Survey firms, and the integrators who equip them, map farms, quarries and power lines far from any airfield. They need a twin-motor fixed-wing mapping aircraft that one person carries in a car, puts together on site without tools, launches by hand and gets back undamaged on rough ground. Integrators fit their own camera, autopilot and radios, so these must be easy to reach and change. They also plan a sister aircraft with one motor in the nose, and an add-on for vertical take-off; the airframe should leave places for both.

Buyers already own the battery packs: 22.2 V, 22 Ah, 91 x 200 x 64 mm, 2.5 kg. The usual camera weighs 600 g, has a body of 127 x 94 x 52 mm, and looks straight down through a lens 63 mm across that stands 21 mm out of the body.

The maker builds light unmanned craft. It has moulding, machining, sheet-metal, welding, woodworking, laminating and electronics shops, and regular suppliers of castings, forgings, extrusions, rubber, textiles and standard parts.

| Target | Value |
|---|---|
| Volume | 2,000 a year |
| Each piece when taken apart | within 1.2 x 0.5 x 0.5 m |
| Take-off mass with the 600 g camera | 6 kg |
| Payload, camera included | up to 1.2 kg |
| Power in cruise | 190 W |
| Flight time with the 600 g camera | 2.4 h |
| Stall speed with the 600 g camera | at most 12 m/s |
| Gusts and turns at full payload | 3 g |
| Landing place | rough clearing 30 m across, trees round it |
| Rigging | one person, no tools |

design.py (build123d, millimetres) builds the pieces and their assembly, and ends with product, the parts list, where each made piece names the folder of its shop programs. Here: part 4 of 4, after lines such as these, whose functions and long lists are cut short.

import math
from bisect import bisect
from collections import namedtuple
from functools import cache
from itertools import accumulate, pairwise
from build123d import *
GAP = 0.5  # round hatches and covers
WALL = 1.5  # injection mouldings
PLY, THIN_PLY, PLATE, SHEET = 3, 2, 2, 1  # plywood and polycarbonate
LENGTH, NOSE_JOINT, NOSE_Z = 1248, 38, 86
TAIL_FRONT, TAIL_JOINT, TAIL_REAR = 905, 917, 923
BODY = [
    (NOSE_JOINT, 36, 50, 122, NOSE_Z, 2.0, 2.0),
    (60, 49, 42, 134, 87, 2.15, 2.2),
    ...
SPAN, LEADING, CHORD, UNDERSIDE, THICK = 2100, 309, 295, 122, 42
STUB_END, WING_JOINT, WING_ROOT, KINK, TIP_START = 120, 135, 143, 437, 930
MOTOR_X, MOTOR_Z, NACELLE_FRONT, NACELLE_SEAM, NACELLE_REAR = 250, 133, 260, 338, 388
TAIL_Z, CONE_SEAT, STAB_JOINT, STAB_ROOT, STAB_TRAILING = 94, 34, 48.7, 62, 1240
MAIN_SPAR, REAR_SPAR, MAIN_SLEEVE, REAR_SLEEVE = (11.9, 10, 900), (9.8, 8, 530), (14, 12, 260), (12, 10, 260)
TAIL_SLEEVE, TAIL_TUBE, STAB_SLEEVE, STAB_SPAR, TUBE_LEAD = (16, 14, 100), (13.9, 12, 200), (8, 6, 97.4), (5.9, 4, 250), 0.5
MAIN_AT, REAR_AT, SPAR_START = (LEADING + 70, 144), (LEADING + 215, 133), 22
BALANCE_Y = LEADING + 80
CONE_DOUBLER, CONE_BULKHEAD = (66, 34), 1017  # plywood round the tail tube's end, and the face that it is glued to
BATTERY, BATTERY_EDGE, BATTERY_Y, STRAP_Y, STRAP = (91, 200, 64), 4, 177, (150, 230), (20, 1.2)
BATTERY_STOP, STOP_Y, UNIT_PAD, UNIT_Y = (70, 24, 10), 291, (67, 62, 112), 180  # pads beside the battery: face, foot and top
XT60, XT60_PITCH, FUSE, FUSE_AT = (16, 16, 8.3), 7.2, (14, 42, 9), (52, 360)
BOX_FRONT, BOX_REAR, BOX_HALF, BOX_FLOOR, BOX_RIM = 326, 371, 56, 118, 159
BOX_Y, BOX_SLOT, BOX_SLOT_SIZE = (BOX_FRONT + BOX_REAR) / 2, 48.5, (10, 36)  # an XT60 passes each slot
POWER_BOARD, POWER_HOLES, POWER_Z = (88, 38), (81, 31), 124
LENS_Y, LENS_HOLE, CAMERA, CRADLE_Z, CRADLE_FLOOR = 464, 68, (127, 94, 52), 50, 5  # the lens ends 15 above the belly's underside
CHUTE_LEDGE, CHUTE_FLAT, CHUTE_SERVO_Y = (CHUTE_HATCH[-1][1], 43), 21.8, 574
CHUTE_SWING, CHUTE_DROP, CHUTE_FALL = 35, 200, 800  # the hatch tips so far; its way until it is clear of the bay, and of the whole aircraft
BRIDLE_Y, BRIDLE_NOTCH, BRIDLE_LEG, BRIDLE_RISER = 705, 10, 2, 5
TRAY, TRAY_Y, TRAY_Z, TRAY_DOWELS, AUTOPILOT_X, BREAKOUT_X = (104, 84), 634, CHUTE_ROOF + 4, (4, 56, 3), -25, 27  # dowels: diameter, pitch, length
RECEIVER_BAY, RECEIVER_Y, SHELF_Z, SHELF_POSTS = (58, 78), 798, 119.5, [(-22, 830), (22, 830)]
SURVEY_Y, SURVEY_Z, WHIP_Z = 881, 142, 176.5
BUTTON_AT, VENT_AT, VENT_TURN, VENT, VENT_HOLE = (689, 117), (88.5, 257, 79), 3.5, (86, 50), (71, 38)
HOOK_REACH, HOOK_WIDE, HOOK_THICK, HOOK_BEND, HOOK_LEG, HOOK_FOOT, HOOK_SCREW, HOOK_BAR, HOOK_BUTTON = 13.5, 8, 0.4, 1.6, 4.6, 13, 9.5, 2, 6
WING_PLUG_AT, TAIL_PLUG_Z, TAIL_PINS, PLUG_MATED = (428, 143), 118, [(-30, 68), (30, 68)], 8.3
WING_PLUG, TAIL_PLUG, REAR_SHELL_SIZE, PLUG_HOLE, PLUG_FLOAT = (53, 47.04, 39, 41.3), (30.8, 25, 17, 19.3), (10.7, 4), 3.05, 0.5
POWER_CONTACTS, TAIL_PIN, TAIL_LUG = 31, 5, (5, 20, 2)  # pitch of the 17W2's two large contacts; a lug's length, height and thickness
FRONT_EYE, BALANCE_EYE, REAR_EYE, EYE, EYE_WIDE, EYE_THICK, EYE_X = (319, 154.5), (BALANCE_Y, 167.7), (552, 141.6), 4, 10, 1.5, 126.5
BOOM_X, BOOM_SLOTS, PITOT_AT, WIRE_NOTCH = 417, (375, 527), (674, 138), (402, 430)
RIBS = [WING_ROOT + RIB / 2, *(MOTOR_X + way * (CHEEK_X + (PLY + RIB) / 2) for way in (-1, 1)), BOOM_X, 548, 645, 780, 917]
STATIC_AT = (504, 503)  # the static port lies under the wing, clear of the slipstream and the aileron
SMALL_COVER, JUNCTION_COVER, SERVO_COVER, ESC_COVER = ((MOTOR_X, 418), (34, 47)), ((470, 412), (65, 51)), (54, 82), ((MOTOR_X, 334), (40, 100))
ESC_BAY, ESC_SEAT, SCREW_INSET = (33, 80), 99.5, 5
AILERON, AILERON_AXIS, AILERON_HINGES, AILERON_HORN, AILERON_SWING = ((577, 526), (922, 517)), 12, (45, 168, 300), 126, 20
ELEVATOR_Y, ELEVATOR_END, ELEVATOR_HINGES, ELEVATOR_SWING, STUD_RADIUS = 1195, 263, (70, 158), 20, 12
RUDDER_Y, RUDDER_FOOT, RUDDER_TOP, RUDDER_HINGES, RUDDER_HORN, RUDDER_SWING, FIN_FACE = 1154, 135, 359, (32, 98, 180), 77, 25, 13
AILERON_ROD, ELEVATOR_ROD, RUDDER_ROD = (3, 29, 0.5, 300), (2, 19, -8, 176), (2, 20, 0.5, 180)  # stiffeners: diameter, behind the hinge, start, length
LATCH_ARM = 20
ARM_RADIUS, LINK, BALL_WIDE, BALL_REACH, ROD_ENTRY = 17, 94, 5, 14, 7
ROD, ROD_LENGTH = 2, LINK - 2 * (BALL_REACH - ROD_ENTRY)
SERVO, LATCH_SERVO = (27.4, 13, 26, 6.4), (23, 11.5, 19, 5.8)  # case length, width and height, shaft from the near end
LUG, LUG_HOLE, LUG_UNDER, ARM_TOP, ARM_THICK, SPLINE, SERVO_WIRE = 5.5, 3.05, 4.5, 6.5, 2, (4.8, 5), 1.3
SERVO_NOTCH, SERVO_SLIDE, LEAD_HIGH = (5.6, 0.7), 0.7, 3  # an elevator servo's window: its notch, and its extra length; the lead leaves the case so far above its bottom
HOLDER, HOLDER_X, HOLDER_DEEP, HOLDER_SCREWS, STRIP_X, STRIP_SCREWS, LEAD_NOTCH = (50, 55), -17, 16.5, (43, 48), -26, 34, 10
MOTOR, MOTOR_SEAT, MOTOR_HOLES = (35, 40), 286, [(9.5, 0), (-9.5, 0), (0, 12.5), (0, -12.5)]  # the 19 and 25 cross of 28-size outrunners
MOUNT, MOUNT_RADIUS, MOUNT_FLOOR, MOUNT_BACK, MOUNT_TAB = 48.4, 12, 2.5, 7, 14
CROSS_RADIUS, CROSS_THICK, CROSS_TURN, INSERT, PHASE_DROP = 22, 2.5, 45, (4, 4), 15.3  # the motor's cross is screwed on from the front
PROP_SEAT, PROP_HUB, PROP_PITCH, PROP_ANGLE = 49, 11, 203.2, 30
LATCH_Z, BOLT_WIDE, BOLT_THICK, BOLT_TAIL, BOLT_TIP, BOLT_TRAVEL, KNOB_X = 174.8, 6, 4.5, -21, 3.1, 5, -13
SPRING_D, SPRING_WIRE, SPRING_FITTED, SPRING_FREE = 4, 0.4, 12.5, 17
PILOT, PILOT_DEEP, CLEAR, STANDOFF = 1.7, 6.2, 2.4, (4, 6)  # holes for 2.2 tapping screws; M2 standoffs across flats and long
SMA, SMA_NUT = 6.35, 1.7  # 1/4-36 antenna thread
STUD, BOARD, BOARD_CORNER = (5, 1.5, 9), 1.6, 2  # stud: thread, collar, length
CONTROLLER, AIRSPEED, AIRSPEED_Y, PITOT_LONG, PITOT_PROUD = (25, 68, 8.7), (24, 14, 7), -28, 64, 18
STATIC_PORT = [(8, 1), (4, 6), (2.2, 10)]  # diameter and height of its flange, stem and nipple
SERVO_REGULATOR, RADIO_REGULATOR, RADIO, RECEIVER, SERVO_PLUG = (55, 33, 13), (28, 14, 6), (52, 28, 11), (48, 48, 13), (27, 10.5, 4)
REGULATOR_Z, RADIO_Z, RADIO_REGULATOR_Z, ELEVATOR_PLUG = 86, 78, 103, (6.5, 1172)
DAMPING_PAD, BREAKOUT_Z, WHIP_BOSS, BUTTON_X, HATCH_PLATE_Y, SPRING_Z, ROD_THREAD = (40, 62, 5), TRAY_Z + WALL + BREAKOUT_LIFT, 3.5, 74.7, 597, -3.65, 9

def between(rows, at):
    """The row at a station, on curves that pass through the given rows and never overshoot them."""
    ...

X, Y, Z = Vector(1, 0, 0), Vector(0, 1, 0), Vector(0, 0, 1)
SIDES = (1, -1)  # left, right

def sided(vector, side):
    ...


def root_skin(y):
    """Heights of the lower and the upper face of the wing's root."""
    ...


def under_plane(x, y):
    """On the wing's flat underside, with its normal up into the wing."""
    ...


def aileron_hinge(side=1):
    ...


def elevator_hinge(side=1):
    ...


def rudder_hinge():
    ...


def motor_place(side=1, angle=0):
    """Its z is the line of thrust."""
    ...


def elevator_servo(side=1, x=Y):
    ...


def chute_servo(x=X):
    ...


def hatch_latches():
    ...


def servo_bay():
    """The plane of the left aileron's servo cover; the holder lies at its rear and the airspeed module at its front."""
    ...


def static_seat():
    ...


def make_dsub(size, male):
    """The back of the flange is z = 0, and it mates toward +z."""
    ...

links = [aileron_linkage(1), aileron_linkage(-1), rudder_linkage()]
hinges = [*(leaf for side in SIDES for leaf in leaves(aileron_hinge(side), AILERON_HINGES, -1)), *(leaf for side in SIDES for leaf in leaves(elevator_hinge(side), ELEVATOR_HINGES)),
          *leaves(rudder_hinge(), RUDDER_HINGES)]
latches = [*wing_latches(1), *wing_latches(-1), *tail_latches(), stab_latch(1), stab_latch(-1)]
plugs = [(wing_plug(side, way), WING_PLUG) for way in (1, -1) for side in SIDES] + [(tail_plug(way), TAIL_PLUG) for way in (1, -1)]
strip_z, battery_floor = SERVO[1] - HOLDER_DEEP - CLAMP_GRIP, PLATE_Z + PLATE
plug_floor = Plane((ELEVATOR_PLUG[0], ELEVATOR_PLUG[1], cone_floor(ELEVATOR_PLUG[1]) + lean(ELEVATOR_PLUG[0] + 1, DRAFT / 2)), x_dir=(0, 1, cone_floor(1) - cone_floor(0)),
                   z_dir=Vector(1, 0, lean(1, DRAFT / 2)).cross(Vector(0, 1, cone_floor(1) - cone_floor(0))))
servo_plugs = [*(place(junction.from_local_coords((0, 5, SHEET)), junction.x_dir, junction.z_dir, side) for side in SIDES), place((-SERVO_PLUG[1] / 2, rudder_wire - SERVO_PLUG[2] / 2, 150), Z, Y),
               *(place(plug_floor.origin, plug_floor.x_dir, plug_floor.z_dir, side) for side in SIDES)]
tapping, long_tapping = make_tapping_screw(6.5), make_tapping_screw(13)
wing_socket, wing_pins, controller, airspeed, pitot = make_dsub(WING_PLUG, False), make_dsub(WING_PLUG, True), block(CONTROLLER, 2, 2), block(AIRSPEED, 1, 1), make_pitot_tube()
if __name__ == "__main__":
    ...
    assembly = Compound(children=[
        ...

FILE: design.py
        *[at * Pos(HOOK_REACH - HOOK_THICK, 0, -HOOK_SCREW) * Rot(0, -90, 0) * tapping for at in latches],  # Latch hook screw
        *[at * wing_socket for at, _ in plugs[:2]],  # Wing socket
        *[at * wing_pins for at, _ in plugs[2:4]],  # Wing plug
        plugs[4][0] * make_dsub(TAIL_PLUG, False),  # Tail socket-1
        plugs[5][0] * make_dsub(TAIL_PLUG, True),  # Tail plug-1
        *[at * Pos(u * size[1] / 2, 0, 0.8) * tapping for at, size in plugs for u in SIDES],  # Connector screw
    ])

    def made(name, material, finish, **more):
        return {name: {"folder": name.lower().replace(" ", "_"), "material": material, "finish": finish, **more}}

    def bought(name, what, material=None, finish=None, grams=None, **more):
        return {name: {"bought": what, **({"material": material, "finish": finish, "grams": grams} if material else {}), **more}}

    def thread(diameter, pitch, start, end, male=False):
        return {"male": male, "d": diameter, "pitch": pitch, "from": list(start), "to": list(end)}

    def copies(name, *numbers):
        return [f"{name}-{number}" for number in numbers]

    def run_of(name, first, count):
        return copies(name, *range(first, first + count))

    def joined(how, host, *others):
        return [[host, other, how] for other in others]

    def put(way, travel, *names):
        return {"put": list(names), "from": list(Vector(way)), "travel": travel}

    def along(path, *names, **more):
        return {"put": list(names), "path": [list(Vector(move)) for move in path], **more}

    def group(name, first, *steps):
        return {"group": name, "steps": [{"put": first if isinstance(first, list) else [first]}, *steps]}

    def moulded_round(foam):
        return {"put": [foam], "in_place": "poured"}

    def hinge(name, on, moves, origin, axis, swing=None, **more):
        return {"name": name, "type": "hinge", "on": on, "moves": moves, "at": list(origin), "axis": list(axis), **({"range": [-swing, swing]} if swing else {}), **more}

    def z_of(at):
        return Plane(at).z_dir

    WHITE, BLACK = "#e4e3e2 plastic", "#1c1c1e plastic"
    FOAM = ["Left fuselage half", "Right fuselage half", "Nose cap", "Battery hatch", "Main hatch", "Receiver hatch", "Parachute hatch", "Left wing", "Right wing", "Left wing panel", "Right wing panel",
            "Left aileron", "Right aileron", "Nacelle", "Left cone shell", "Right cone shell", "Fin", "Fin panel", "Rudder", "Tailplane half", "Elevator"]
    CUSHIONS = ["Left cushion", "Right cushion", "Rear cushion", "Camera cradle", "Damping pad", "Battery stop"]  # EVA foam
    FITTINGS = ["Left stub fitting", "Right stub fitting", "Left root fitting", "Right root fitting", "Front tail fitting", "Rear tail fitting", "Tailplane seat fitting", "Tailplane root fitting"]
    NYLON = ["Elevator horn", "Motor mount", "Control horn", "Horn backing plate", "Tail support", "Hinge fork", "Hinge tongue"]
    HOUSINGS = ["Distribution box", "Distribution cover", "Nose motor mount", "Nose controller cover", "Servo holder", "Avionics tray", "Release button", "Latch bolt", "Latch knob"]
    PLATES = ["Battery plate", "Sleeve reinforcement", "Wire cover", "Small cover", "Junction cover", "Controller cover", "Aileron servo cover", "Rudder servo cover", "Hatch tongue",
              "Receiver hatch frame", "Antenna plate"]
    WOOD = ["Nacelle cheek", "Nose plate", "Tail doubler", "Cone doubler", "Receiver shelf", "Parachute servo seat", "Parachute hatch plate", "Camera plate"]
    GROUND, WRAPPED = "ground to h9, one end chamfered", "bore H9, both mouths chamfered"
    TUBES = {"Main spar": (MAIN_SPAR, GROUND), "Rear spar": (REAR_SPAR, GROUND), "Tail tube": (TAIL_TUBE, GROUND), "Tailplane spar": (STAB_SPAR, GROUND),
             "Main sleeve": (MAIN_SLEEVE, WRAPPED), "Rear sleeve": (REAR_SLEEVE, WRAPPED), "Tail sleeve": (TAIL_SLEEVE, WRAPPED), "Tailplane sleeve": (STAB_SLEEVE, WRAPPED),
             **{f"{name} stiffener": ((rod[0], 0, rod[3]), "pultruded") for name, rod in (("Aileron", AILERON_ROD), ("Elevator", ELEVATOR_ROD), ("Rudder", RUDDER_ROD))}}
    OUTRUNNER = "brushless outrunner motor 2820, 550 KV, 22.2 V 460 W, shaft 5"
    WING_SERVO = "digital wing servo 23 g, metal gears, potentiometer, 6 V, 0.34 N m"
    MICRO_SERVO = "micro servo 12 g, metal gears, potentiometer, 6 V, 0.2 N m"
    BALL_END = "ball link M2, ball 4.8"
    arm_thread = thread(2, 0.4, (0, 0, SPLINE[1]), (0, 0, -1))

    pieces = {}
    for entry in [
        *(made(name, "foam", WHITE) for name in FOAM), *(made(name, "foam", "#262628 rubber") for name in CUSHIONS),
        *(made(name, "PA6-GF30", BLACK) for name in NYLON), *(made(name, "ASA", BLACK) for name in FITTINGS + HOUSINGS),
        *(made(name, "PC", BLACK) for name in PLATES), made("Clamp strip", "PC", BLACK, flexible=True),  # it bows over the servo, and is drawn flat and that far into it
        *(made(name, "plywood", "plywood") for name in WOOD),
        made("Battery latch housing", "ASA", BLACK, folder="latch_housing"), made("Main latch housing", "ASA", WHITE, folder="latch_housing"),
        made("Latch spring", "stainless steel 304", "stainless steel"), made("Latch hook", "stainless spring steel 301", "stainless steel", flexible=True),
        *(made(name, "stainless steel 304", "stainless steel") for name in ("Front parachute hook", "Balance hook", "Rear parachute hook")),
        made("Push rod", "stainless steel 304", "stainless steel", threads=[thread(2, 0.4, (0, 0, z), (0, 0, z + ROD_THREAD), True) for z in (0, ROD_LENGTH - ROD_THREAD)]),
        *(made(name, "stainless steel 303", "stainless steel", folder="drive_stud", threads=[thread(2, 0.4, (0, 0, -STUD[0]), (0, 0, -1), True)]) for name in ("Drive stud", "Pivot stud")),
        made("Power board", "FR4", "green"), made("Breakout board", "FR4", "green"),
        *(bought(name, f"carbon fibre tube {d} x {bore} x {length}, {how}" if bore else f"carbon fibre rod {d} x {length}, {how}", "carbon fibre", "#161616 plastic",
                 round(1.5e-3 * math.pi / 4 * (d * d - bore * bore) * length, 1)) for name, ((d, bore, length), how) in TUBES.items()),
        bought("Motor stator", OUTRUNNER, "copper on silicon steel", "copper", 78, threads=[thread(3, 0.5, (x, y, 0), (x, y, 5)) for x, y in MOTOR_HOLES]),
        bought("Motor rotor", OUTRUNNER, "aluminium and steel", "grey anodised", 65, threads=[thread(6, 1, (0, 0, PROP_SEAT + 6), (0, 0, PROP_SEAT + PROP_HUB + 8), True)]),
        bought("Motor cross", f"motor cross for 28-size outrunners, holes {2 * CROSS_RADIUS} apart", "aluminium", "black anodised", 4),
        bought("Spinner nut", "spinner nut M6 with nylon lock", "aluminium", "aluminium", 3, threads=[thread(6, 1, (0, 0, 0), (0, 0, 9.5))]),
        bought("Left propeller", "propeller 12 x 8 in, right-hand", "glass-filled nylon", "#55565a plastic", 26),
        bought("Right propeller", "propeller 12 x 8 in, left-hand", "glass-filled nylon", "#55565a plastic", 26),
        bought("Speed controller", "brushless speed controller 6S 40 A with current sensing, its limit set to 21 A", "electronics", "#b3261e plastic", 26),
        bought("Servo case", WING_SERVO, "nylon and steel", BLACK, 21.4), bought("Servo output", WING_SERVO, "brass", "brass", 1.2, threads=[arm_thread]),
        bought("Servo arm", f"splined servo arm {ARM_RADIUS} mm", "nylon", BLACK, 0.4), bought("Elevator drive arm", f"splined servo arm {STUD_RADIUS} mm", "nylon", "white plastic", 0.3),
        bought("Parachute servo case", MICRO_SERVO, "nylon and steel", BLACK, 10.4), bought("Parachute servo output", MICRO_SERVO, "brass", "brass", 1.2, threads=[arm_thread]),
        bought("Parachute latch arm", f"splined servo arm {LATCH_ARM} mm", "nylon", "white plastic", 0.4),
        bought("Link ball", BALL_END, "brass", "brass", 0.4),
        # The nylon sockets grip the rod's threads, and need no locknuts
        bought("Link socket", BALL_END, "nylon", BLACK, 0.2, threads=[thread(2, 0.4, (BALL_REACH, 0, 0), (BALL_REACH - ROD_ENTRY - 1, 0, 0))]),
        bought("Battery", "lithium polymer battery 6S 22.2 V 22 Ah, with balance lead", "lithium polymer cells", "#2d4f8f plastic", 2500),
        bought("Battery socket", "XT60 socket, 60 A", "nylon and brass", "#e0b81c plastic", 3), bought("Supply plug", "XT60 plug, 60 A", "nylon and brass", "#e0b81c plastic", 3.5),
        bought("Motor fuse", "bolt-down fuse MIDI 30 A 32 V, in an insulating sleeve", "copper and nylon", BLACK, 9),
        bought("Battery strap", "hook-and-loop strap 20 x 400", "fabric", "black fabric", 6), bought("Camera strap", "hook-and-loop strap 16 x 400", "fabric", "black fabric", 5),
        bought("Servo connector", "3-way keyed plug and socket, 2.54 pitch, 3 A", "nylon and brass", BLACK, 0.9),
        bought("Servo regulator", "switching regulator module 6S to 6 V 10 A", "electronics", "black anodised", 57),
        bought("Telemetry regulator", "switching regulator module 6S to 5 V 3 A", "electronics", BLACK, 6),
        bought("Autopilot", "autopilot module 5 V 2.5 W, with gyros, barometer and two supply inputs", "electronics", "#3a3d42 plastic", 40),
        bought("Telemetry radio", "telemetry and control radio module 900 MHz, 5 V 4 W", "electronics", "aluminium", 24),
        bought("Satellite receiver", "GNSS receiver module with compass, 5 V 0.5 W", "electronics", BLACK, 30),
        bought("Airspeed sensor", "differential pressure sensor module 5 V", "electronics", BLACK, 4),
        bought("Pitot tube", f"pitot tube 4 x {PITOT_LONG}, with a hose nipple", "aluminium", "aluminium", 2),
        bought("Static port", f"flush static port {STATIC_PORT[0][0]} mm, with a hose nipple", "nylon", "white plastic", 0.2),
        bought("Safety button", "arming push button 7 mm, 5 V", "plastic", "#55565a plastic", 1.5),
        bought("Camera", "full-frame mapping camera with 35 mm lens and its own cell", "magnesium and glass", "#202022 plastic", 600),
        bought("Parachute", "parachute for 6 to 8 kg, packed in its bag, with a four-leg bridle", "fabric", "#e8641b fabric", 190),
        bought("Antenna socket", "SMA bulkhead socket with coaxial lead", "brass", "gold", 3.5, threads=[thread(SMA, 0.706, (0, 0, 1), (0, 0, 10), True)]),
        bought("Antenna nut", "SMA panel nut 1/4-36", "brass", "gold", 0.4, threads=[thread(SMA, 0.706, (0, 0, 0), (0, 0, SMA_NUT))]),
        bought("Telemetry antenna", "whip antenna 900 MHz, SMA", "plastic", BLACK, 18, threads=[thread(SMA, 0.706, (0, 0, 0), (0, 0, 8))]),
        bought("Survey antenna", "helical GNSS antenna, SMA", "plastic", "#2b2b2d plastic", 19, threads=[thread(SMA, 0.706, (0, 0, 0), (0, 0, 9))]),
        bought("Wing socket", "D-sub socket DB-17W2, 2 power contacts 40 A and 15 signal", "steel and plastic", "zinc steel", 11),
        bought("Wing plug", "D-sub plug DB-17W2, 2 power contacts 40 A and 15 signal", "steel and plastic", "zinc steel", 10),
        bought("Tail socket", "D-sub socket DE-9, gold-plated", "steel and plastic", "zinc steel", 5), bought("Tail plug", "D-sub plug DE-9, gold-plated", "steel and plastic", "zinc steel", 4),
        bought("Standoff", "nylon hexagon standoff M2 x 6", "nylon", BLACK, 0.08, threads=[thread(2, 0.4, (0, 0, 0), (0, 0, STANDOFF[1]))]),
        bought("Shelf post", "nylon hexagon standoff M2 x 20", "nylon", BLACK, 0.25, threads=[thread(2, 0.4, (0, 0, 0), (0, 0, 20))]),
        *(bought(name, "TAPPING 2.2x6.5") for name in ("Distribution cover screw", "Board screw", "Servo screw", "Clamp screw", "Holder screw", "Rudder horn screw", "Latch hook screw", "Connector screw")),
        bought("Aileron horn screw", "TAPPING 2.2x13"),
        *(bought(name, "ISO7045 M2x6") for name in ("Cover screw", "Receiver hatch screw", "Arm screw")), bought("Shelf screw", "ISO4762 M2x10"),
        *(bought(f"{use} screw", "ISO4762 M2x10") | bought(f"{use} nut", "ISO10511 M2") for use in ("Link", "Parachute servo")),
        bought("Motor screw, thread lock", "ISO10642 M3x6"), bought("Cross screw, thread lock", "ISO4762 M3x6"), bought("Mount insert", "INSERT M3x4"),
        bought("Hinge pin", "coiled spring pin ISO 8750, 1.5 x 6", "stainless steel", "stainless steel", 0.05),  # drawn as a plain tube, closed up in its hole
    ]:
        pieces.update(entry)

    # The parachute's bag is fast to the hatch, which the wind carries off as a drogue: it stretches the lines and strips the bag from the canopy
    bodies = {"airframe": ["Left fuselage half-1"], "parachute latch": ["Parachute servo output-1", "Parachute latch arm-1", "Arm screw-4"],
              "parachute hatch": ["Parachute hatch-1", "Parachute hatch plate-1", "Parachute-1", "Hatch tongue-3"],
              "battery bolt": ["Latch bolt-1", "Latch knob-1"], "main bolt": ["Latch bolt-2", "Latch knob-2"]}
    joints, loops, drives, joins, order, springs, stops = [], [], [], [], [], [], []

    # Hinges are pinned aside, and dropped into their slots later
    for n, at in enumerate(hinges, 1):
        joins += joined("press", f"Hinge fork-{n}", f"Hinge pin-{n}")
        order.append(group(f"hinge {n}", f"Hinge fork-{n}", put(Plane(at).x_dir, 15, f"Hinge tongue-{n}"), put(Plane(at).y_dir, 10, f"Hinge pin-{n}")))

    for n, at in enumerate(latches, 1):
        joins += joined("glue", f"Latch hook-{n}", f"Release button-{n}")
        order.append(group(f"hook {n}", f"Latch hook-{n}", put(z_of(at), 10, f"Release button-{n}")))

    # Ailerons and rudder: servo, arm, rod and horn close a four-bar loop
    surfaces = [("left aileron", "Left aileron-1", "Aileron stiffener-1", "Aileron horn screw-1", aileron_hinge(1), AILERON_SWING, 1),
                ("right aileron", "Right aileron-1", "Aileron stiffener-2", "Aileron horn screw-2", aileron_hinge(-1), AILERON_SWING, 4),
                ("rudder", "Rudder-1", "Rudder stiffener-1", "Rudder horn screw-1", rudder_hinge(), RUDDER_SWING, 11)]
    for n, (link, (name, foam, rod, screw, line, swing, leaf)) in enumerate(zip(links, surfaces), 1):
        a, b, lever = 2 * n - 1, 2 * n, ((link.balls[1].position - line.origin).dot(line.out)) / ARM_RADIUS
        bodies[name] = [foam, rod, screw, f"Control horn-{n}", f"Horn backing plate-{n}", f"Link ball-{b}", f"Link screw-{b}", f"Link nut-{b}", *run_of("Hinge tongue", leaf, 3)]
        bodies[f"{name} arm"] = [f"Servo output-{n}", f"Servo arm-{n}", f"Arm screw-{n}", f"Link ball-{a}", f"Link screw-{a}", f"Link nut-{a}"]
        bodies[f"{name} rod"] = [f"Push rod-{n}", *copies("Link socket", a, b)]
        joints += [hinge(name, "airframe", name, line.origin + line.along * line.length / 2, line.along, swing), hinge(f"{name} servo", "airframe", f"{name} arm", link.shaft, line.along),
                   hinge(f"{name} link", f"{name} arm", f"{name} rod", link.balls[0].position, line.along)]  # a ball, as at the rod's other end
        loops.append({"between": [f"{name} rod", name], "at": list(link.balls[1].position), "axis": list(line.along), "type": "ball"})
        drives.append({"joint": name, "by": [f"Servo case-{n}", f"Servo output-{n}"], "rated": round(0.11 * lever, 2), "peak": round(0.34 * lever, 2), "speed": round(460 / lever)})
        joins += joined("glue", foam, f"Control horn-{n}", f"Horn backing plate-{n}", *run_of("Hinge tongue", leaf, 3)) + joined("overmould", foam, rod)
        order += [group(name, rod, moulded_round(foam), put(z_of(link.horn), 20, f"Control horn-{n}"), put(z_of(link.backing), 10, f"Horn backing plate-{n}"), put(z_of(link.backing), 20, screw)),
                  *(group(f"{name} end {k}", [f"Link socket-{k}", f"Link ball-{k}"]) for k in (a, b)),
                  group(f"{name} rod", f"Push rod-{n}", put(-z_of(link.rod), 12, f"@{name} end {a}"), put(z_of(link.rod), 12, f"@{name} end {b}"))]
        order.append(group(f"{name} servo", [f"Servo case-{n}", f"Servo output-{n}"], put(line.along, 10, f"Servo arm-{n}"), put(line.along, 10, f"Arm screw-{n}")))

    def servo_steps(n, name, line):
        """Holder, servo and clamp."""
        return [put(line.out, 30, f"Servo holder-{n}"), put(line.out, 30, f"@{name} servo"), put(line.out, 15, f"Clamp strip-{n}"), put(line.out, 15, *run_of("Clamp screw", 2 * n - 1, 2))]

    def link_steps(n, name, line):
        return [put(line.along, 8, f"@{name} rod"), put(line.along, 14, *run_of("Link screw", 2 * n - 1, 2)), put(-line.along, 5, *run_of("Link nut", 2 * n - 1, 2))]

    def hook_steps(way, *numbers):
        return [put(way, 25, *(f"@hook {n}" for n in numbers)), put(way, 25, *copies("Latch hook screw", *numbers))]

    for n, (side, hand) in enumerate(zip(SIDES, ("Left", "Right")), 1):
        name, out, wing, panel, half = hand.lower(), X * side, f"{hand} wing-1", f"{hand} wing panel-1", f"{hand} fuselage half-1"
        line, cheeks, seat, shell = aileron_hinge(side), run_of("Nacelle cheek", 2 * n - 1, 2), 14 * n - 13, f"{hand} cone shell-1"

        # Propeller
        bodies[f"{name} propeller"] = [f"Motor rotor-{n}", f"{hand} propeller-1", f"Spinner nut-{n}"]
        joints.append(hinge(f"{name} propeller", "airframe", f"{name} propeller", motor_place(side).position, -Y * side))
        drives.append({"joint": f"{name} propeller", "by": [f"Motor stator-{n}", f"Motor rotor-{n}"], "rated": 0.18, "peak": 0.35, "speed": 73200})

        # Wing
        joins += joined("glue", wing, panel, f"Main spar-{n}", f"Rear spar-{n}", f"{hand} root fitting-1", f"Nacelle-{n}", f"Pitot tube-{n}", *cheeks, *run_of("Hinge fork", 3 * n - 2, 3))
        joins += joined("glue", panel, f"Servo holder-{n}", f"Static port-{n}", *run_of("Standoff", seat, 10)) + joined("glue", f"Nacelle-{n}", f"Motor mount-{n}", *run_of("Standoff", seat + 10, 4))
        joins += joined("glue", f"Motor mount-{n}", *cheeks) + joined("glue", f"Main spar-{n}", *cheeks, f"{hand} root fitting-1") + joined("glue", f"Rear spar-{n}", f"{hand} root fitting-1")
        joins += joined("glue", f"Controller cover-{n}", f"Speed controller-{n}") + joined("glue", f"Aileron servo cover-{n}", f"Airspeed sensor-{n}")  # foam tape
        joins += joined("glue", f"Junction cover-{n}", f"Servo connector-{n}")  # likewise
        joins += joined("press", f"Motor mount-{n}", *run_of("Mount insert", 4 * n - 3, 4))  # knurled, and set with heat
        joins += joined("snap", f"{hand} stub fitting-1", *run_of("Latch hook", 2 * n - 1, 2))
        order += [
            group(f"{name} motor frame", f"Motor mount-{n}", put(-Y, 40, *run_of("Mount insert", 4 * n - 3, 4)), put(Y, 12, *cheeks)),
            group(f"{name} motor", [f"Motor stator-{n}", f"Motor rotor-{n}"], put(Y, 10, f"Motor cross-{n}"), put(Y, 12, *run_of("Motor screw, thread lock", 4 * n - 3, 4))),
            group(f"{name} controller", f"Controller cover-{n}", put(Z, 10, f"Speed controller-{n}")),
            group(f"{name} servo cover", f"Aileron servo cover-{n}", put(Z, 10, f"Airspeed sensor-{n}")),
            group(f"{name} junction", f"Junction cover-{n}", put(Z, 10, f"Servo connector-{n}")),
            group(f"{name} panel", panel, put(line.out, 15, f"Static port-{n}")),
            group(f"{name} wing", wing, along([Y * 40, -Z * 40], f"Pitot tube-{n}"), put(-Z, 40, f"Main spar-{n}", f"Rear spar-{n}"), put(-Z, 40, f"@{name} panel"), put(line.out, 15, *run_of("Standoff", seat, 10)),
                  put(-out, 130, f"{hand} root fitting-1"), *hook_steps(-out, 2 * n - 1, 2 * n), put(-out, 20, f"Wing plug-{n}"), put(-out, 20, *run_of("Connector screw", 2 * n + 3, 2)),
                  put(-Z, 50, f"@{name} motor frame"), put(-Y, 190, f"Nacelle-{n}"), put(-Z, 15, *run_of("Standoff", seat + 10, 4)),
                  put(-Y, 40, f"@{name} motor"), put(-Y, 60, *run_of("Cross screw, thread lock", 4 * n - 3, 4)),
                  put(line.aft, 30, f"@{name} aileron"), put(-line.out, 25, *(f"@hinge {k}" for k in range(3 * n - 2, 3 * n + 1))), *servo_steps(n, f"{name} aileron", line),
                  put(-Z, 25, f"@{name} junction", f"Small cover-{n}", f"@{name} controller"), put(line.out, 25, f"@{name} servo cover"),
                  put(line.out, 12, *run_of("Cover screw", seat, 4), *run_of("Cover screw", seat + 8, 2), *run_of("Holder screw", 2 * n - 1, 2)),
                  put(-under_plane(*SMALL_COVER[0]).z_dir, 12, *run_of("Cover screw", seat + 4, 4)), put(-Z, 12, *run_of("Cover screw", seat + 10, 4)), *link_steps(n, f"{name} aileron", line))]

        # Tailplane half: the servo's shaft lies on the hinge line. The stud in the shaft is the elevator's inner bearing, and the stud on the arm turns it
        leaf, line = 2 * n + 5, elevator_hinge(side)
        bodies[f"{name} elevator"] = [f"Elevator-{n}", f"Elevator stiffener-{n}", f"Elevator horn-{n}", *run_of("Hinge tongue", leaf, 2)]
        bodies[f"{name} elevator arm"] = [f"Servo output-{n + 3}", f"Elevator drive arm-{n}", f"Pivot stud-{n}", f"Drive stud-{n}", f"Link nut-{n + 6}"]
        joints += [hinge(f"{name} elevator", "airframe", f"{name} elevator", line.origin + line.along * ELEVATOR_HINGES[0], X, ELEVATOR_SWING),
                   hinge(f"{name} elevator servo", "airframe", f"{name} elevator arm", elevator_servo(side).position, X)]
        loops.append({"between": [f"{name} elevator", f"{name} elevator arm"], "at": [side * (STAB_JOINT + 4), ELEVATOR_Y + STUD_RADIUS, TAIL_Z], "axis": list(X), "type": "slot", "along": list(Y)})
        drives.append({"joint": f"{name} elevator", "by": [f"Servo case-{n + 3}", f"Servo output-{n + 3}"], "rated": 0.11, "peak": 0.34, "speed": 460})
        joins += joined("overmould", f"Tailplane half-{n}", f"Tailplane spar-{n}") + joined("overmould", f"Elevator-{n}", f"Elevator stiffener-{n}")
        joins += joined("glue", f"Tailplane half-{n}", f"Tailplane root fitting-{n}", *run_of("Hinge fork", leaf, 2)) + joined("glue", f"Elevator-{n}", f"Elevator horn-{n}", *run_of("Hinge tongue", leaf, 2))
        joins += joined("glue", f"Tailplane seat fitting-{n}", shell, "Tailplane sleeve-1") + joined("snap", f"Tailplane seat fitting-{n}", f"Latch hook-{n + 6}")
        joins += joined("glue", shell, "Fin panel-1" if side > 0 else "Fin-1", "Rear tail fitting-1", "Tail tube-1", "Cone doubler-1", "Tail support-1", "Tailplane sleeve-1")
        joins += joined("rests", shell, f"Servo connector-{n + 3}")  # it hangs on its leads
        order += [
            group(f"{name} elevator", f"Elevator stiffener-{n}", moulded_round(f"Elevator-{n}"), put(-out, 20, f"Elevator horn-{n}")),
            group(f"{name} tailplane", f"Tailplane spar-{n}", moulded_round(f"Tailplane half-{n}"), put(-out, 70, f"Tailplane root fitting-{n}"), *hook_steps(-out, n + 6),
                  put(Y, 30, f"@{name} elevator"), put(Z, 20, f"@hinge {leaf}", f"@hinge {leaf + 1}"))]

        # Fuselage half, fitted out while it lies open
        joins += joined("glue", f"{hand} stub fitting-1", f"Front parachute hook-{n}", f"Balance hook-{n}", f"Rear parachute hook-{n}")
        joins += joined("glue", half, f"Sleeve reinforcement-{n}", f"{hand} stub fitting-1", f"{hand} cushion-1", *run_of("Standoff", 27 + 2 * n, 2), "Nose cap-1", "Nose motor mount-1",
                        "Nose plate-1", "Battery plate-1", "Distribution box-1", "Parachute servo seat-1", "Avionics tray-1", "Receiver shelf-1", "Antenna plate-1", "Tail doubler-1", "Tail sleeve-1",
                        "Front tail fitting-1", "Rear cushion-1", "Camera plate-1", "Main sleeve-1", "Rear sleeve-1")
        for sleeve, hook in (("Main sleeve-1", "Balance hook"), ("Rear sleeve-1", "Rear parachute hook")):
            joins += joined("glue", sleeve, f"Sleeve reinforcement-{n}", f"{hand} stub fitting-1", f"{hook}-{n}")
        joins += joined("rests", half, "Battery hatch-1", "Main hatch-1")  # a tongue at one end and the sprung bolt at the other hold each hatch down
        order += [
            group(f"{name} half", half, put(-out, 90, f"Sleeve reinforcement-{n}", *run_of("Standoff", 27 + 2 * n, 2)), put(-out, 90, f"Wire cover-{n}"), put(-out, 90, *run_of("Cover screw", 27 + 2 * n, 2)),
                  put(-out, 90, *(["Servo regulator-1"] if side > 0 else ["Telemetry radio-1", "Telemetry regulator-1"])), put(out, 25, "Nose controller cover-1" if side > 0 else "Safety button-1"))]

    # Hatch latches
    for n, (at, name, hatch) in enumerate(zip(hatch_latches(), ("battery", "main"), ("Battery", "Main")), 1):
        shoot, case = Plane(at).x_dir, f"{hatch} latch housing-1"
        ends = [list((at * Pos(x, 0, SPRING_Z)).position) for x in (BOLT_TAIL - SPRING_FITTED, BOLT_TAIL)]
        joints.append({"name": f"{name} latch", "type": "slide", "on": "airframe", "moves": f"{name} bolt", "at": ends[1], "axis": list(-shoot), "range": [0, BOLT_TRAVEL]})
        springs.append({"copy": f"Latch spring-{n}", "from": ["airframe", ends[0]], "to": [f"{name} bolt", ends[1]]})
        stops += [{"joint": f"{name} latch", "at": end, "between": [f"Latch knob-{n}", case]} for end in (0, BOLT_TRAVEL)]
        joins += joined("glue", f"{hatch} hatch-1", case, f"Hatch tongue-{n}") + joined("glue", f"Latch bolt-{n}", f"Latch knob-{n}")
        order += [group(f"{name} latch", case, put(-Z, 10, f"Latch bolt-{n}"), put(Z, 12, f"Latch knob-{n}"), put(-Z, 10, f"Latch spring-{n}")),
                  group(f"{name} hatch", f"{hatch} hatch-1", put(Z, 15, f"@{name} latch"), put(-Z, 20, f"Hatch tongue-{n}"))]

    # Parachute: the servo's arm swings out from under the hatch plate; the hatch tips on its ledge, its tongue slips off, and it falls clear
    fall = Vector(0, -math.cos(math.radians(CHUTE_SWING)), -math.sin(math.radians(CHUTE_SWING)))
    joints += [hinge("parachute latch", "airframe", "parachute latch", chute_servo().position, Z, range=[0, 90]),
               {"name": "parachute hatch", "type": "turn-slide", "on": "airframe", "moves": "parachute hatch", "at": [0, *CHUTE_LEDGE], "axis": list(fall), "about": list(X),
                "range": {"turn": [0, CHUTE_SWING], "slide": [0, CHUTE_FALL]}, "after": {"parachute latch": 90, "parachute hatch.turn": CHUTE_SWING}, "comes_out": True, "lifted": True,
                "holds_by": ["Parachute latch arm-1", "Parachute hatch plate-1"]}]
    drives.append({"joint": "parachute latch", "by": ["Parachute servo case-1", "Parachute servo output-1"], "rated": 0.07, "peak": 0.2, "speed": 600})

    joins += [
        *joined("glue", "Left fuselage half-1", "Right fuselage half-1", "Nose controller cover-1"), *joined("glue", "Right fuselage half-1", "Safety button-1"),
        *joined("glue", "Left cone shell-1", "Right cone shell-1"), *joined("glue", "Fin-1", "Fin panel-1", "Servo holder-3", *run_of("Hinge fork", 11, 3)),
        *joined("glue", "Tail sleeve-1", "Tail doubler-1", "Front tail fitting-1"), *joined("glue", "Tail tube-1", "Rear tail fitting-1", "Cone doubler-1"), *joined("snap", "Front tail fitting-1", *copies("Latch hook", 5, 6)),
        *joined("glue", "Parachute hatch-1", "Parachute hatch plate-1", "Hatch tongue-3", "Parachute-1"),
        *joined("glue", "Receiver hatch-1", "Receiver hatch frame-1"), *joined("glue", "Camera plate-1", "Camera cradle-1"), *joined("glue", "Battery plate-1", "Battery stop-1"),
        *joined("press", "Camera cradle-1", "Camera-1"), *joined("tie", "Camera-1", *copies("Camera strap", 1, 2)),
        *joined("tie", "Battery-1", *copies("Battery strap", 1, 2)), *joined("rests", "Battery plate-1", "Battery-1"),
        *joined("rests", "Battery stop-1", "Battery socket-1", "Supply plug-1"),  # the pair is plugged together and hangs on its leads
        # Each arm sits on a spline, which is drawn plain, and a screw keeps it on
        *([f"Servo output-{n}", arm, "press"] for n, arm in enumerate([*run_of("Servo arm", 1, 3), *run_of("Elevator drive arm", 1, 2)], 1)), ["Parachute servo output-1", "Parachute latch arm-1", "press"],
        # Foam tape
        *joined("glue", "Damping pad-1", "Avionics tray-1", "Autopilot-1"), *joined("glue", "Receiver shelf-1", "Satellite receiver-1"), *joined("glue", "Left fuselage half-1", "Servo regulator-1"),
        *joined("glue", "Right fuselage half-1", "Telemetry radio-1", "Telemetry regulator-1"), *joined("glue", "Battery plate-1", *copies("Motor fuse", 1, 2)), *joined("glue", "Fin-1", "Servo connector-3")]

    tilt = lambda y, z, angle: {"at": [0, y, z], "axis": list(X), "angle": angle}
    to_window = Vector(0, ELEVATOR_Y + SERVO[3] - (SERVO[0] + SERVO_SLIDE) / 2 - ELEVATOR_PLUG[1], TAIL_Z - SERVO_PLUG[2] / 2 - plug_floor.origin.Z)
    order += [
        group("fin", "Fin-1", put(X, 20, "Fin panel-1"), put(Y, 30, "@rudder"), put(-X, 20, *(f"@hinge {k}" for k in (11, 12, 13))), *servo_steps(3, "rudder", rudder_hinge()), put(-X, 20, "Rudder servo cover-1"),
              put(-X, 12, *run_of("Holder screw", 5, 4)), *link_steps(3, "rudder", rudder_hinge()), put(-X, 20, "Servo connector-3")),
        group("tail tube", "Tail tube-1", put(Y, 15, "Cone doubler-1")),
        *[group(f"drive arm {n}", f"Elevator drive arm-{n}", put(X * side, 12, f"Drive stud-{n}"), put(-X * side, 8, f"Link nut-{n + 6}")) for n, side in enumerate(SIDES, 1)],
        group("tail", "Left cone shell-1", put(-X, 80, "@tail tube"), put(-X, 40, "Tail support-1", "@fin"), put(-X, 60, "Right cone shell-1"), put(X, 110, "Tailplane sleeve-1"), put(-Y, 110, "Rear tail fitting-1"),
              *hook_steps(-Y, 5, 6), put(-Y, 20, "Tail plug-1"), put(-Y, 20, *copies("Connector screw", 11, 12)),
              *[step for n, side in enumerate(SIDES, 1) for step in (put(X * side, 25, f"Tailplane seat fitting-{n}"), along([to_window, X * side * 55], f"Servo connector-{n + 3}"),
                                                                      along([-Y * SERVO_SLIDE, X * side * 45], f"Servo case-{n + 3}", f"Servo output-{n + 3}"),
                                                                      put(X * side, 15, *run_of("Servo screw", 2 * n - 1, 2)), put(X * side, 15, f"@drive arm {n}"), put(X * side, 10, f"Pivot stud-{n}"))]),
        group("latch servo", "Parachute servo seat-1", put(-Z, 30, "Parachute servo case-1", "Parachute servo output-1"), put(-Z, 12, *copies("Parachute servo screw", 1, 2)),
              put(Z, 25, *copies("Parachute servo nut", 1, 2))),
        group("shelf", "Receiver shelf-1", put(Z, 10, *copies("Shelf post", 1, 2)), put(-Z, 12, *copies("Shelf screw", 1, 2))),
        group("survey antenna", "Antenna plate-1", put(-Z, 15, "Antenna socket-2"), put(Z, 15, "Antenna nut-2"), put(Z, 15, "Survey antenna-1")),
        group("power", "Distribution box-1", put(Z, 60, "Power board-1"), put(Z, 60, *run_of("Board screw", 1, 4))),
        group("avionics", "Avionics tray-1", put(Z, 10, "Damping pad-1", "Breakout board-1"), put(Z, 10, "Autopilot-1", *run_of("Board screw", 5, 4))),
        group("cover", "Distribution cover-1", put(-Z, 15, "Antenna socket-1"), put(Z, 15, "Antenna nut-1"), put(Z, 15, "Telemetry antenna-1")),
        group("receiver hatch", "Receiver hatch-1", put(-Z, 10, "Receiver hatch frame-1")),
        group("parachute", "Parachute hatch-1", put(-Z, 10, "Parachute hatch plate-1"), put(Z, 50, "Hatch tongue-3", "Parachute-1")),
        group("battery plate", "Battery plate-1", put(Z, 10, "Battery stop-1", *copies("Motor fuse", 1, 2))),
        group("cradle", "Camera plate-1", put(Z, 10, "Camera cradle-1")),
        {"put": ["@left half"]},
        put(-X, 90, "Nose plate-1", "@battery plate", "@power", "@cradle", "@latch servo", "@avionics", "@shelf", "@survey antenna", "Tail doubler-1"),
        put(-X, 50, "Nose motor mount-1"), put(-X, 130, "@right half"),
        along([fall * CHUTE_DROP], "@parachute", turn=tilt(*CHUTE_LEDGE, CHUTE_SWING)), put(-Z, 20, "Parachute latch arm-1"), put(-Z, 10, "Arm screw-4"),
        put(-Y, 20, "Nose cap-1"), put(-Z, 40, *[f"{name} cushion-1" for name in ("Left", "Right", "Rear")]),
        put(X, 270, "Main sleeve-1", "Rear sleeve-1"), put(Y, 110, "Tail sleeve-1"),
        *[step for n, side in enumerate(SIDES, 1) for step in (put(X * side, 25, f"{('Left', 'Right')[n - 1]} stub fitting-1"),
                                                                put(X * side, 20, f"Front parachute hook-{n}", f"Balance hook-{n}", f"Rear parachute hook-{n}", f"Wing socket-{n}"), put(X * side, 20, *run_of("Connector screw", 2 * n - 1, 2)))],
        put(Y, 25, "Front tail fitting-1"), put(Y, 20, "Tail socket-1"), put(Y, 20, *copies("Connector screw", 9, 10)),
        put(Z, 50, "Satellite receiver-1"), along([(0, 10, 4), Z * 40], "@receiver hatch", turn=tilt(752, 158, 10)), put(Z, 20, *copies("Receiver hatch screw", 1, 2)),
        put(Z, 170, "Camera-1"), along([(0, 28, 1.5), Z * 150], "Battery-1", turn=tilt(BATTERY_Y - BATTERY[1] / 2, battery_floor + BATTERY[2], 3.2)),
        {"put": [*copies("Battery strap", 1, 2), *copies("Camera strap", 1, 2)], "in_place": "threaded"},
        put(Z, 120, "Battery socket-1"), along([X * 10, Z * 120], "Supply plug-1"),
        along([(0, 14, 6), Z * 70], "@battery hatch", turn=tilt(101, 150, 15)), along([(0, -14, 6), Z * 50], "@main hatch", turn=tilt(679, 164, -8)),
        put(Z, 30, "@cover"), put(Z, 15, *run_of("Distribution cover screw", 1, 4)),
        put(Y, 110, "@tail"), put(X, 50, "@left tailplane"), put(-X, 50, "@right tailplane"), put(X, 130, "@left wing"), put(-X, 130, "@right wing"),
        put(-Y, 30, "Left propeller-1", "Right propeller-1"), put(-Y, 20, *copies("Spinner nut", 1, 2))]

    # Rails
    #   22.2 V 48 A: battery, XT60 pair under the battery hatch, power board. Each branch has its own fuse, so that a fault in one leaves the others alive:
    #     30 A in each wing's lead to its speed controller; on the board, 5 A to the servo regulator, 3 A to the converter and 2 A to the telemetry regulator
    #   Unlimited, a 12 x 8 propeller would draw 37 A. Each speed controller holds its motor to 21 A: 0.35 N m, 7650 rpm and 17 N of thrust at a standstill
    #   The pack has no guard of its own: the autopilot reads its voltage and turns home, and the speed controllers cut at 3.2 V a cell
    #   6 V 10 A: servo regulator, breakout board; on to six servos (1.3 A each at a stall), each through a self-resetting fuse, and to the airspeed sensors' own 5 V regulator
    #   5 V 5 A: converter on the power board; autopilot, and from it the satellite receiver, the safety button and, should the 6 V fail, the pulse buffer and the parachute servo
    #   5 V 3 A: telemetry regulator; radio, and the autopilot's second input
    # Drives and sensors
    #   Motors: three phase leads from each speed controller, which brakes electrically; its supply and throttle pulse come through the wing's D-sub
    #   Aileron servos and airspeed sensors (I2C): breakout board, wing's D-sub, notches in the ribs. Each servo has its own driver and potentiometer
    #   The two airspeed sensors share one bus, and are bought with different addresses; each has a hose from its pitot tube and one from its static port
    #   They read 0.95 of the true speed in cruise and 0.88 at the stall; the autopilot's calibration factor takes out all but 4% of that
    #   Elevator and rudder servos: breakout board, tail's D-sub. Parachute servo: breakout board
    #   Autopilot: pulses and I2C to the breakout board; current and voltage from the power board; radio, satellite receiver, camera shutter
    #   Safety button: autopilot, which gives no pulse to any drive until it is pressed, and then holds both speed controllers armed at zero throttle until the aircraft has left the hand; the battery's plug cuts everything
    # Signal leads and coaxial leads are drawn as one cable each, and the bullet plugs in the motors' leads are left out
    def lead(diameter, colour, *way, sheath="rubber", ends_on="airframe"):
        """way: points, or pairs of point and direction."""
        points = [Vector(stop[0] if len(stop) == 2 else stop) for stop in map(tuple, way)]
        heading = lambda k: Vector(way[k][1]) if len(tuple(way[k])) == 2 else (points[k] - points[k - 1]).normalized() + (points[k + 1] - points[k]).normalized()
        return {"d": diameter, "finish": f"{colour} {sheath}",
                "through": [[ends_on if point is points[-1] else "airframe", [round(v, 2) for v in point], [round(v, 3) for v in heading(k).normalized()]] for k, point in enumerate(points)]}

    def both(diameter, colour, *way):
        """A lead on the left, and its twin on the right."""
        return [lead(diameter, colour, *([sided(v, side) for v in stop] if len(tuple(stop)) == 2 else sided(stop, side) for stop in way)) for side in SIDES]

    def servo_lead(across, *way, sides=(1,)):
        """Ground, supply and pulse, side by side."""
        shifted = lambda stop, by, side: [sided(Vector(stop[0]) + by, side), sided(stop[1], side)] if len(tuple(stop)) == 2 else sided(Vector(stop) + by, side)
        return [lead(SERVO_WIRE, colour, *(shifted(stop, across * k * SERVO_WIRE, side) for stop in way)) for side in sides for k, colour in enumerate(("black", "red", "orange"), -1)]

    def over_box(x, y, lane, side, high=141):
        """Up from a plug on the power board, over in a half circle, and down through a slot in the box's floor."""
        up, down = Vector(x, BOX_Y + y, high), Vector(side * BOX_SLOT, lane, high)
        return [((up.X, up.Y, POWER_Z + BOARD), Z), (up, Z), ((up + down) / 2 + Z * (down - up).length / 2, down - up), (down, -Z), ((down.X, lane, BOX_FLOOR - 2), -Z)]

    def channel(side, z):
        """Aft behind a wire cover."""
        return [((side * 77, 408, z), (side, 1.3, 0)), ((side * 83, 428, z), Y), ((side * 82, 496, z), Y), (side * 66, 550, 112)]

    def on_breakout(x, y):
        return (BREAKOUT_X + x, TRAY_Y + y, BREAKOUT_Z + BOARD), Z

    def into_autopilot(column, row):
        return (AUTOPILOT_X + 13 * column, TRAY_Y + 13 * (row - 1.5), TRAY_Z + WALL + DAMPING_PAD[2] + 11), -Z

    stub_x, root_x = ((STUB_END + WING_ROOT + way * PLUG_MATED) / 2 + way * 6.5 for way in (-1, 1))
    front_y, rear_y = ((TAIL_FRONT + TAIL_REAR + way * PLUG_MATED) / 2 + way * 6.5 for way in (-1, 1))
    plug_y, plug_z = WING_PLUG_AT
    controller_z, xt60_z, fuse_z = ESC_SEAT + CONTROLLER[2], battery_floor + BATTERY_STOP[2] + XT60[2] / 2, battery_floor + FUSE[2] / 2
    plus_y, minus_y, pack_y = STOP_Y - XT60_PITCH / 2, STOP_Y + XT60_PITCH / 2, BATTERY_Y + BATTERY[1] / 2
    (fuse_x, fuse_y), unit_x = FUSE_AT, UNIT_PAD[0] - 5
    regulator_y, radio_y, radio_regulator_y = (UNIT_Y + unit[0] / 2 for unit in (SERVO_REGULATOR, RADIO, RADIO_REGULATOR))
    red_y, black_y = plug_y - POWER_CONTACTS / 2, plug_y + POWER_CONTACTS / 2
    aileron_plug, rudder_plug, elevator_plug = ([(at * Pos(way * SERVO_PLUG[0] / 2, 0, SERVO_PLUG[2] / 2)).position for way in (-1, 1)] for at in (servo_plugs[0], servo_plugs[2], servo_plugs[3]))
    pitot_tip, static_top = Vector(PITOT_AT[0], LEADING - PITOT_PROUD, PITOT_AT[1]), static_seat().from_local_coords((0, 0, STATIC_PORT[-1][1]))
    elevator_lead = (elevator_servo() * Pos(SERVO[3], 0, LEAD_HIGH - SERVO[2])).position
    aileron_lead, rudder_lead = ((link.holder * Pos(-ARM_TOP - BALL_WIDE / 2 - SERVO[2], -LEAD_NOTCH * math.copysign(1, Plane(link.holder).y_dir.Y), -10)).position for link in links[::2])
    airspeed_at = servo_bay().from_local_coords((0, AIRSPEED_Y, SHEET + AIRSPEED[2]))

    def on_skin(y, angle, diameter):
        """Where a cord lies on the body, at an angle from the top toward the left."""
        _, half, belly, back, widest, above, below = between(BODY, y)
        across, up = math.sin(math.radians(angle)), math.cos(math.radians(angle))
        power, high = (above, back - widest) if up > 0 else (below, widest - belly)
        x, z = (math.copysign(abs(share) ** (2 / power), share) * (size + diameter / 2 + GAP) for share, size in ((across, half), (up, high)))
        return Vector(x, y, widest + z)

    # The bridle's legs are alike left and right. The rear ones are the longer, by as much as puts the taut bridle's knot plumb over the balance point, so that the aircraft hangs level
    knot, (front_eye, rear_eye) = on_skin(BRIDLE_Y, 0, BRIDLE_RISER), (Vector(EYE_X + EYE_THICK / 2, *eye) for eye in (FRONT_EYE, REAR_EYE))
    length_of = lambda way: sum((b - a).length for a, b in pairwise(way))
    on_body = lambda *stops: [on_skin(y, angle, BRIDLE_LEG) for y, angle in stops]
    on_stub = lambda *stops: [Vector(x, y, root_skin(y)[1] + high) for x, y, high in stops]
    front_leg = [front_eye, *on_stub((119, 324, 2.5), (114, 345, 2.5), (113, 390, 2.3), (113, 450, 2.3), (108, 510, 3.2), (102, 535, 4.6), (94, 560, 8), (86, 585, 14.6)), *on_body((620, 54), (665, 46), (690, 26), (700, 6)), knot]
    rear_leg = lambda turn: [rear_eye, *on_stub((119, 556, 2.5), (102, 584, 6.4), (90, 603, 13.8)), *on_body((640, 62), (BRIDLE_Y, 62), (turn - 7, 62), (turn - 2, 60), (turn, 55), (turn - 2, 50), (turn - 7, 48), (735, 48), (718, 36), (713, 18), (710, 5)), knot]
    taut = Vector(0, BALANCE_Y, front_eye.Z + math.sqrt(length_of(front_leg) ** 2 - front_eye.X ** 2 - (BALANCE_Y - front_eye.Y) ** 2))
    bight = min(range(760, TAIL_FRONT), key=lambda turn: abs(length_of(rear_leg(turn)) - (taut - rear_eye).length))

    cables = [
        # Battery, fuses, speed controllers and motors
        *(lead(4, colour, ((x, pack_y, 104), Y), ((x - 3, y + 3, 88), -Z), ((-XT60[0] / 2, y, xt60_z), X)) for colour, x, y in (("red", -24, plus_y), ("black", -31, minus_y))),
        *(lead(4, colour, *over_box(0, y, lane, -1), ((-24, lane - 8, z), (1, -0.4, 0)), ((x, end + 18, z - 8), (0.3, -1, -0.4)), ((XT60[0], end, xt60_z), -X))
          for colour, y, lane, x, z, end in (("red", 6, 344, 42, 94, plus_y), ("black", 13.2, 348.5, 36, 88, minus_y))),
        *(lead(3.4, "red", *over_box(side * 25.4, 6, 355, side), ((side * fuse_x, fuse_y - 36, 78), -Z), ((side * fuse_x, fuse_y - FUSE[1] / 2, fuse_z), Y)) for side in SIDES),
        *both(3.4, "red", ((fuse_x, fuse_y + FUSE[1] / 2, fuse_z), Y), ((fuse_x - 2, fuse_y + 37, 80), Z), ((52, 402, 118), (0.2, 0.3, 1)), ((76, red_y, 140), X), ((stub_x, red_y, plug_z), X)),
        *(lead(3.4, "black", *over_box(side * 25.4, 13.2, 360.5, side), ((side * 45, 378, 102), Y), (side * 46, 424, 120), ((side * 76, black_y, 140), X * side), ((side * stub_x, black_y, plug_z), X * side)) for side in SIDES),
        *(cable for colour, y, shift in (("red", red_y, 0), ("black", black_y, 4)) for cable in both(
            3.4, colour, ((root_x, y, plug_z), X), ((MOTOR_X - 26, 407 + shift, 134), X), ((MOTOR_X - 5 + shift, 390, 134), -Y), ((MOTOR_X - 5 + shift, 360, controller_z), (0, -0.5, -1)))),
        *(cable for k, colour in enumerate(("red", "yellow", "black"), -1) for cable in both(
            3.4, colour, ((MOTOR_X + 7 * k, 322, controller_z), (0, -1, 0.8)), *(((MOTOR_X + 3.6 * k, y, MOTOR_Z - PHASE_DROP), -Y) for y in (MOTOR_SEAT + MOUNT_BACK + 3, MOTOR_SEAT - 1)))),
        # Regulators and the autopilot's two supplies
        *(lead(2.2, colour, *over_box(35, y, lane, 1, 136), ((56, 320, z), -Y), ((unit_x, regulator_y, z - 6), -Y)) for colour, y, lane, z in (("red", 5, 344, 104), ("black", 10, 349, 100))),
        *(lead(2.2, colour, ((unit_x, regulator_y, z - 24), Y), ((67, 370, z - 6), Y), *channel(1, z), (x + 8, 630, 122), (on_breakout(x - BREAKOUT_X, 20.5)[0], -Z))
          for colour, z, x in (("red", 98.5, 42), ("black", 101.5, 37))),
        lead(3, "black", *over_box(29.6, -6.7, 337, 1, 136), (56, 350, 104), ((64, 396, 106), (0.4, 1, 0)), *channel(1, 106)[1:], (10, 590, 124), into_autopilot(1, 0)),
        lead(2, "red", *over_box(-35, 7, 336, -1, 136), ((-56, 316, 106), -Y), ((-unit_x - 2, radio_regulator_y, RADIO_REGULATOR_Z + 3), -Y)),
        lead(2, "red", ((-unit_x - 2, radio_regulator_y, RADIO_REGULATOR_Z - 4), Y), ((-unit_x, radio_y + 10, RADIO_Z + 15), -Z), ((-unit_x, radio_y, RADIO_Z + 6), -Y)),
        lead(2, "red", ((-unit_x - 2, radio_regulator_y, RADIO_REGULATOR_Z), Y), ((-67, 370, 103), Y), *channel(-1, 106), (-48, 600, 122), into_autopilot(-1, 2)),
        # Radio, satellite receiver, safety button and camera
        lead(2, "black", ((-unit_x, radio_y, RADIO_Z - 6), Y), ((-67, 370, 94), Y), *channel(-1, 101), (-42, 596, 122), into_autopilot(-1, 0)),
        lead(2, "black", ((0, BOX_Y, WHIP_Z - WHIP_BOSS - 8), -Z), ((-10, 342, 155), (-1, -0.3, 0)), ((-38, 339.5, 155), -X), ((-BOX_SLOT, 339.5, 142), -Z), ((-BOX_SLOT, 339.5, BOX_FLOOR - 2), -Z),
             ((-59, 312, 96), -Y), ((-unit_x, radio_y, RADIO_Z), -Y)),
        lead(2, "black", ((0, SURVEY_Y, SURVEY_Z - PLATE - 8), -Z), ((0, SURVEY_Y - 9, 124), -Y), ((0, RECEIVER_Y - 7 + RECEIVER[1] / 2, 128), -Y)),
        lead(3, "black", ((-12, RECEIVER_Y - 7 - RECEIVER[1] / 2, 128), -Y), ((-12, 672, 123), -Y), into_autopilot(1, 3)),
        lead(2, "black", ((14 - BUTTON_X, *BUTTON_AT), X), (-42, 670, 122), into_autopilot(-1, 3)),
        lead(2, "black", ((-33, 500, CRADLE_Z + CRADLE_FLOOR + CAMERA[2]), Z), ((-33, 520, 120), Y), ((-38, 614, 126), Y), into_autopilot(-1, 1)),
        # Breakout board, and from it to the joints and the parachute servo
        lead(3, "grey", on_breakout(-17, 0), (on_breakout(-17, 0)[0][:2] + (112,), Z), ((-1, 637, 123), (-1, 0.3, 0)), into_autopilot(1, 2)),
        lead(2, "grey", on_breakout(-14, -13.6), (on_breakout(-14, -13.6)[0][:2] + (110,), Z), ((0, 624, 120), (-1, 0.3, 0)), into_autopilot(1, 1)),
        *(lead(3.4, "grey", on_breakout(0, y), ((BREAKOUT_X, TRAY_Y + y - 14, 116 + lift), -Y), (side * 44, 540, 112), (side * 40, 460, 126), ((side * 76, plug_y, 140), X * side), ((side * stub_x, plug_y, plug_z), X * side))
          for side, y, lift in ((1, -25.6, 4), (-1, -33.2, 0))),
        lead(3.4, "grey", on_breakout(0, 34.2), ((BREAKOUT_X - 2, TRAY_Y + 49, 114), Y), (8, 760, 111), ((0, 820, 111), Y), ((0, front_y, TAIL_PLUG_Z), Y)),
        *servo_lead(X, on_breakout(-15.5, 26.6), ((16, TRAY_Y + 12, 128), -Y), (6, 590, 108), ((-5, CHUTE_SERVO_Y, chute_servo().position.Z + LATCH_SERVO[2]), -Z)),
        # In the wings: throttle, aileron servo, airspeed sensor and its hoses
        *both(2, "orange", ((root_x, plug_y - 6, plug_z), X), ((MOTOR_X - 26, 415.5, 136), X), ((MOTOR_X + 5, 388, 132), -Y), ((MOTOR_X + 5, 360, controller_z), (0, -0.5, -1))),
        *servo_lead(Y, ((root_x, plug_y + 3, plug_z), X), ((MOTOR_X - 26, 423, 139), X), ((BOOM_X, 420, 134), X), (aileron_plug[0], X), sides=SIDES),
        *servo_lead(Y, (aileron_plug[1], (1, 0, 0.25)), ((RIBS[4], 422, 135), X), ((RIBS[5] - 10, 426, 136), X), (aileron_lead - X * 8, X), (aileron_lead, X), sides=SIDES),
        *both(2, "grey", ((root_x, plug_y - 2, plug_z), X), ((MOTOR_X - 26, 419, 139), X), ((RIBS[5] - 4, 406, 138), (1, -0.2, 0)), (airspeed_at - X * 16 + Z * 4, X), (airspeed_at - X * 6, (1, 0, -1))),
        *both(3, "white", (pitot_tip + Y * PITOT_LONG, Y), ((PITOT_AT[0] + 11, MAIN_AT[0], PITOT_AT[1] - 2.5), (0.3, 1, 0)), (airspeed_at + X * 6 - Y * 5, (0.2, 1, -0.4))),
        *both(3, "white", (static_top, Z), (static_top + (0, -10, 10), -Y), ((STATIC_AT[0], 424, 141), -Y), ((STATIC_AT[0] + 14, 411, 141), X), ((RIBS[5] + 4, 411, 141), X),
              (airspeed_at + (-13, 7, 7), (1, -0.5, -0.1)), (airspeed_at + Y * 2, (1, -0.3, -0.8))),
        # In the tail
        *servo_lead(X, ((-3, rear_y, TAIL_PLUG_Z), Y), ((-3, 990, 112), Y), ((-3, rudder_lead.Y - 10, 112), Y), ((-3, rudder_lead.Y, 123), Z), (rudder_plug[0], Z)),
        *servo_lead(X, (rudder_plug[1], Z), (rudder_lead, Z)),
        # Each elevator's lead hangs in a bight behind the bulkhead, so that its plug can be drawn out through the servo's window
        *servo_lead(X, ((5.5, rear_y, TAIL_PLUG_Z), Y), ((9, CONE_BULKHEAD, 112), Y), ((12, 1040, 96), (0, 0.2, -1)), ((12, 1054, 68), Y), ((12, 1068, 88), Z), ((12, 1080, 104), Y), ((11, 1092, 88), -Z),
                    ((9, 1106, 74), Y), (elevator_plug[0], plug_floor.x_dir), sides=SIDES),
        *servo_lead(Z, (elevator_plug[1], plug_floor.x_dir), ((3, 1204, 87), (0, 1, 0.6)), ((9, 1212, 92), (1, 0, 0.3)), (elevator_lead, (0.15, -1, 0)), sides=SIDES),
        # The bridle is taped down, the rear legs in a bight along the boom. The four meet behind the main hatch, and run as one down the left flank and through the notch into the bag
        *(lead(BRIDLE_LEG, "white", (sided(eye, side), -X * side), *(sided(stop, side) for stop in way), (end, -X * side), sheath="fabric") for side in SIDES for eye, *way, end in (front_leg, rear_leg(bight))),
        lead(BRIDLE_RISER, "white", (knot, X), *(on_skin(BRIDLE_Y, angle, BRIDLE_RISER + 2 * BRIDLE_LEG * (angle == 62)) for angle in (12, 35, 62, 85, 112, 132)), ((49, BRIDLE_Y, 30), -X), ((39, BRIDLE_Y, 40), Z),
             sheath="fabric", ends_on="parachute hatch"),  # it pays out of the bag as the hatch falls
    ]

    def pose(roll=0, pitch=0, yaw=0):
        return {"left aileron": roll, "right aileron": roll, "left elevator": pitch, "right elevator": pitch, "rudder": yaw}

    def flying(turns, **controls):
        return {"left propeller": 360 * turns, "right propeller": 360 * turns, **pose(**controls)}

    product = {
        "name": "Twin-motor fixed-wing mapping aircraft", "yearly": 2000, "balances": True,
        "pieces": pieces, "bodies": bodies, "joins": joins, "joints": joints, "loops": loops, "stops": stops, "springs": springs, "drives": drives, "cables": cables, "order": order,
        "tools": [{"on": "Camera cradle-1", "at": [0, LENS_Y, CRADLE_Z + CRADLE_FLOOR], "payload_kg": 1.2}],  # the most that the bay may carry, the camera counted in
        "show": [{"move": flying(3, pitch=ELEVATOR_SWING), "seconds": 1.2, "steady": True}, {"move": flying(6, roll=AILERON_SWING, yaw=RUDDER_SWING), "seconds": 1.2, "steady": True},
                 {"move": flying(9, roll=-AILERON_SWING, pitch=-ELEVATOR_SWING, yaw=-RUDDER_SWING), "seconds": 1.2, "steady": True}, {"move": flying(11), "seconds": 1},
                 {"move": {"parachute latch": 90}, "seconds": 0.5}, {"move": {"parachute hatch.turn": CHUTE_SWING}, "seconds": 0.5}, {"move": {"parachute hatch.slide": CHUTE_DROP}, "seconds": 0.5}],
        "spec": {"size": [SPAN, LENGTH, None], "grams": 6000, "volts": 22.2, "watts": 190, "run_hours": 2.4},
    }
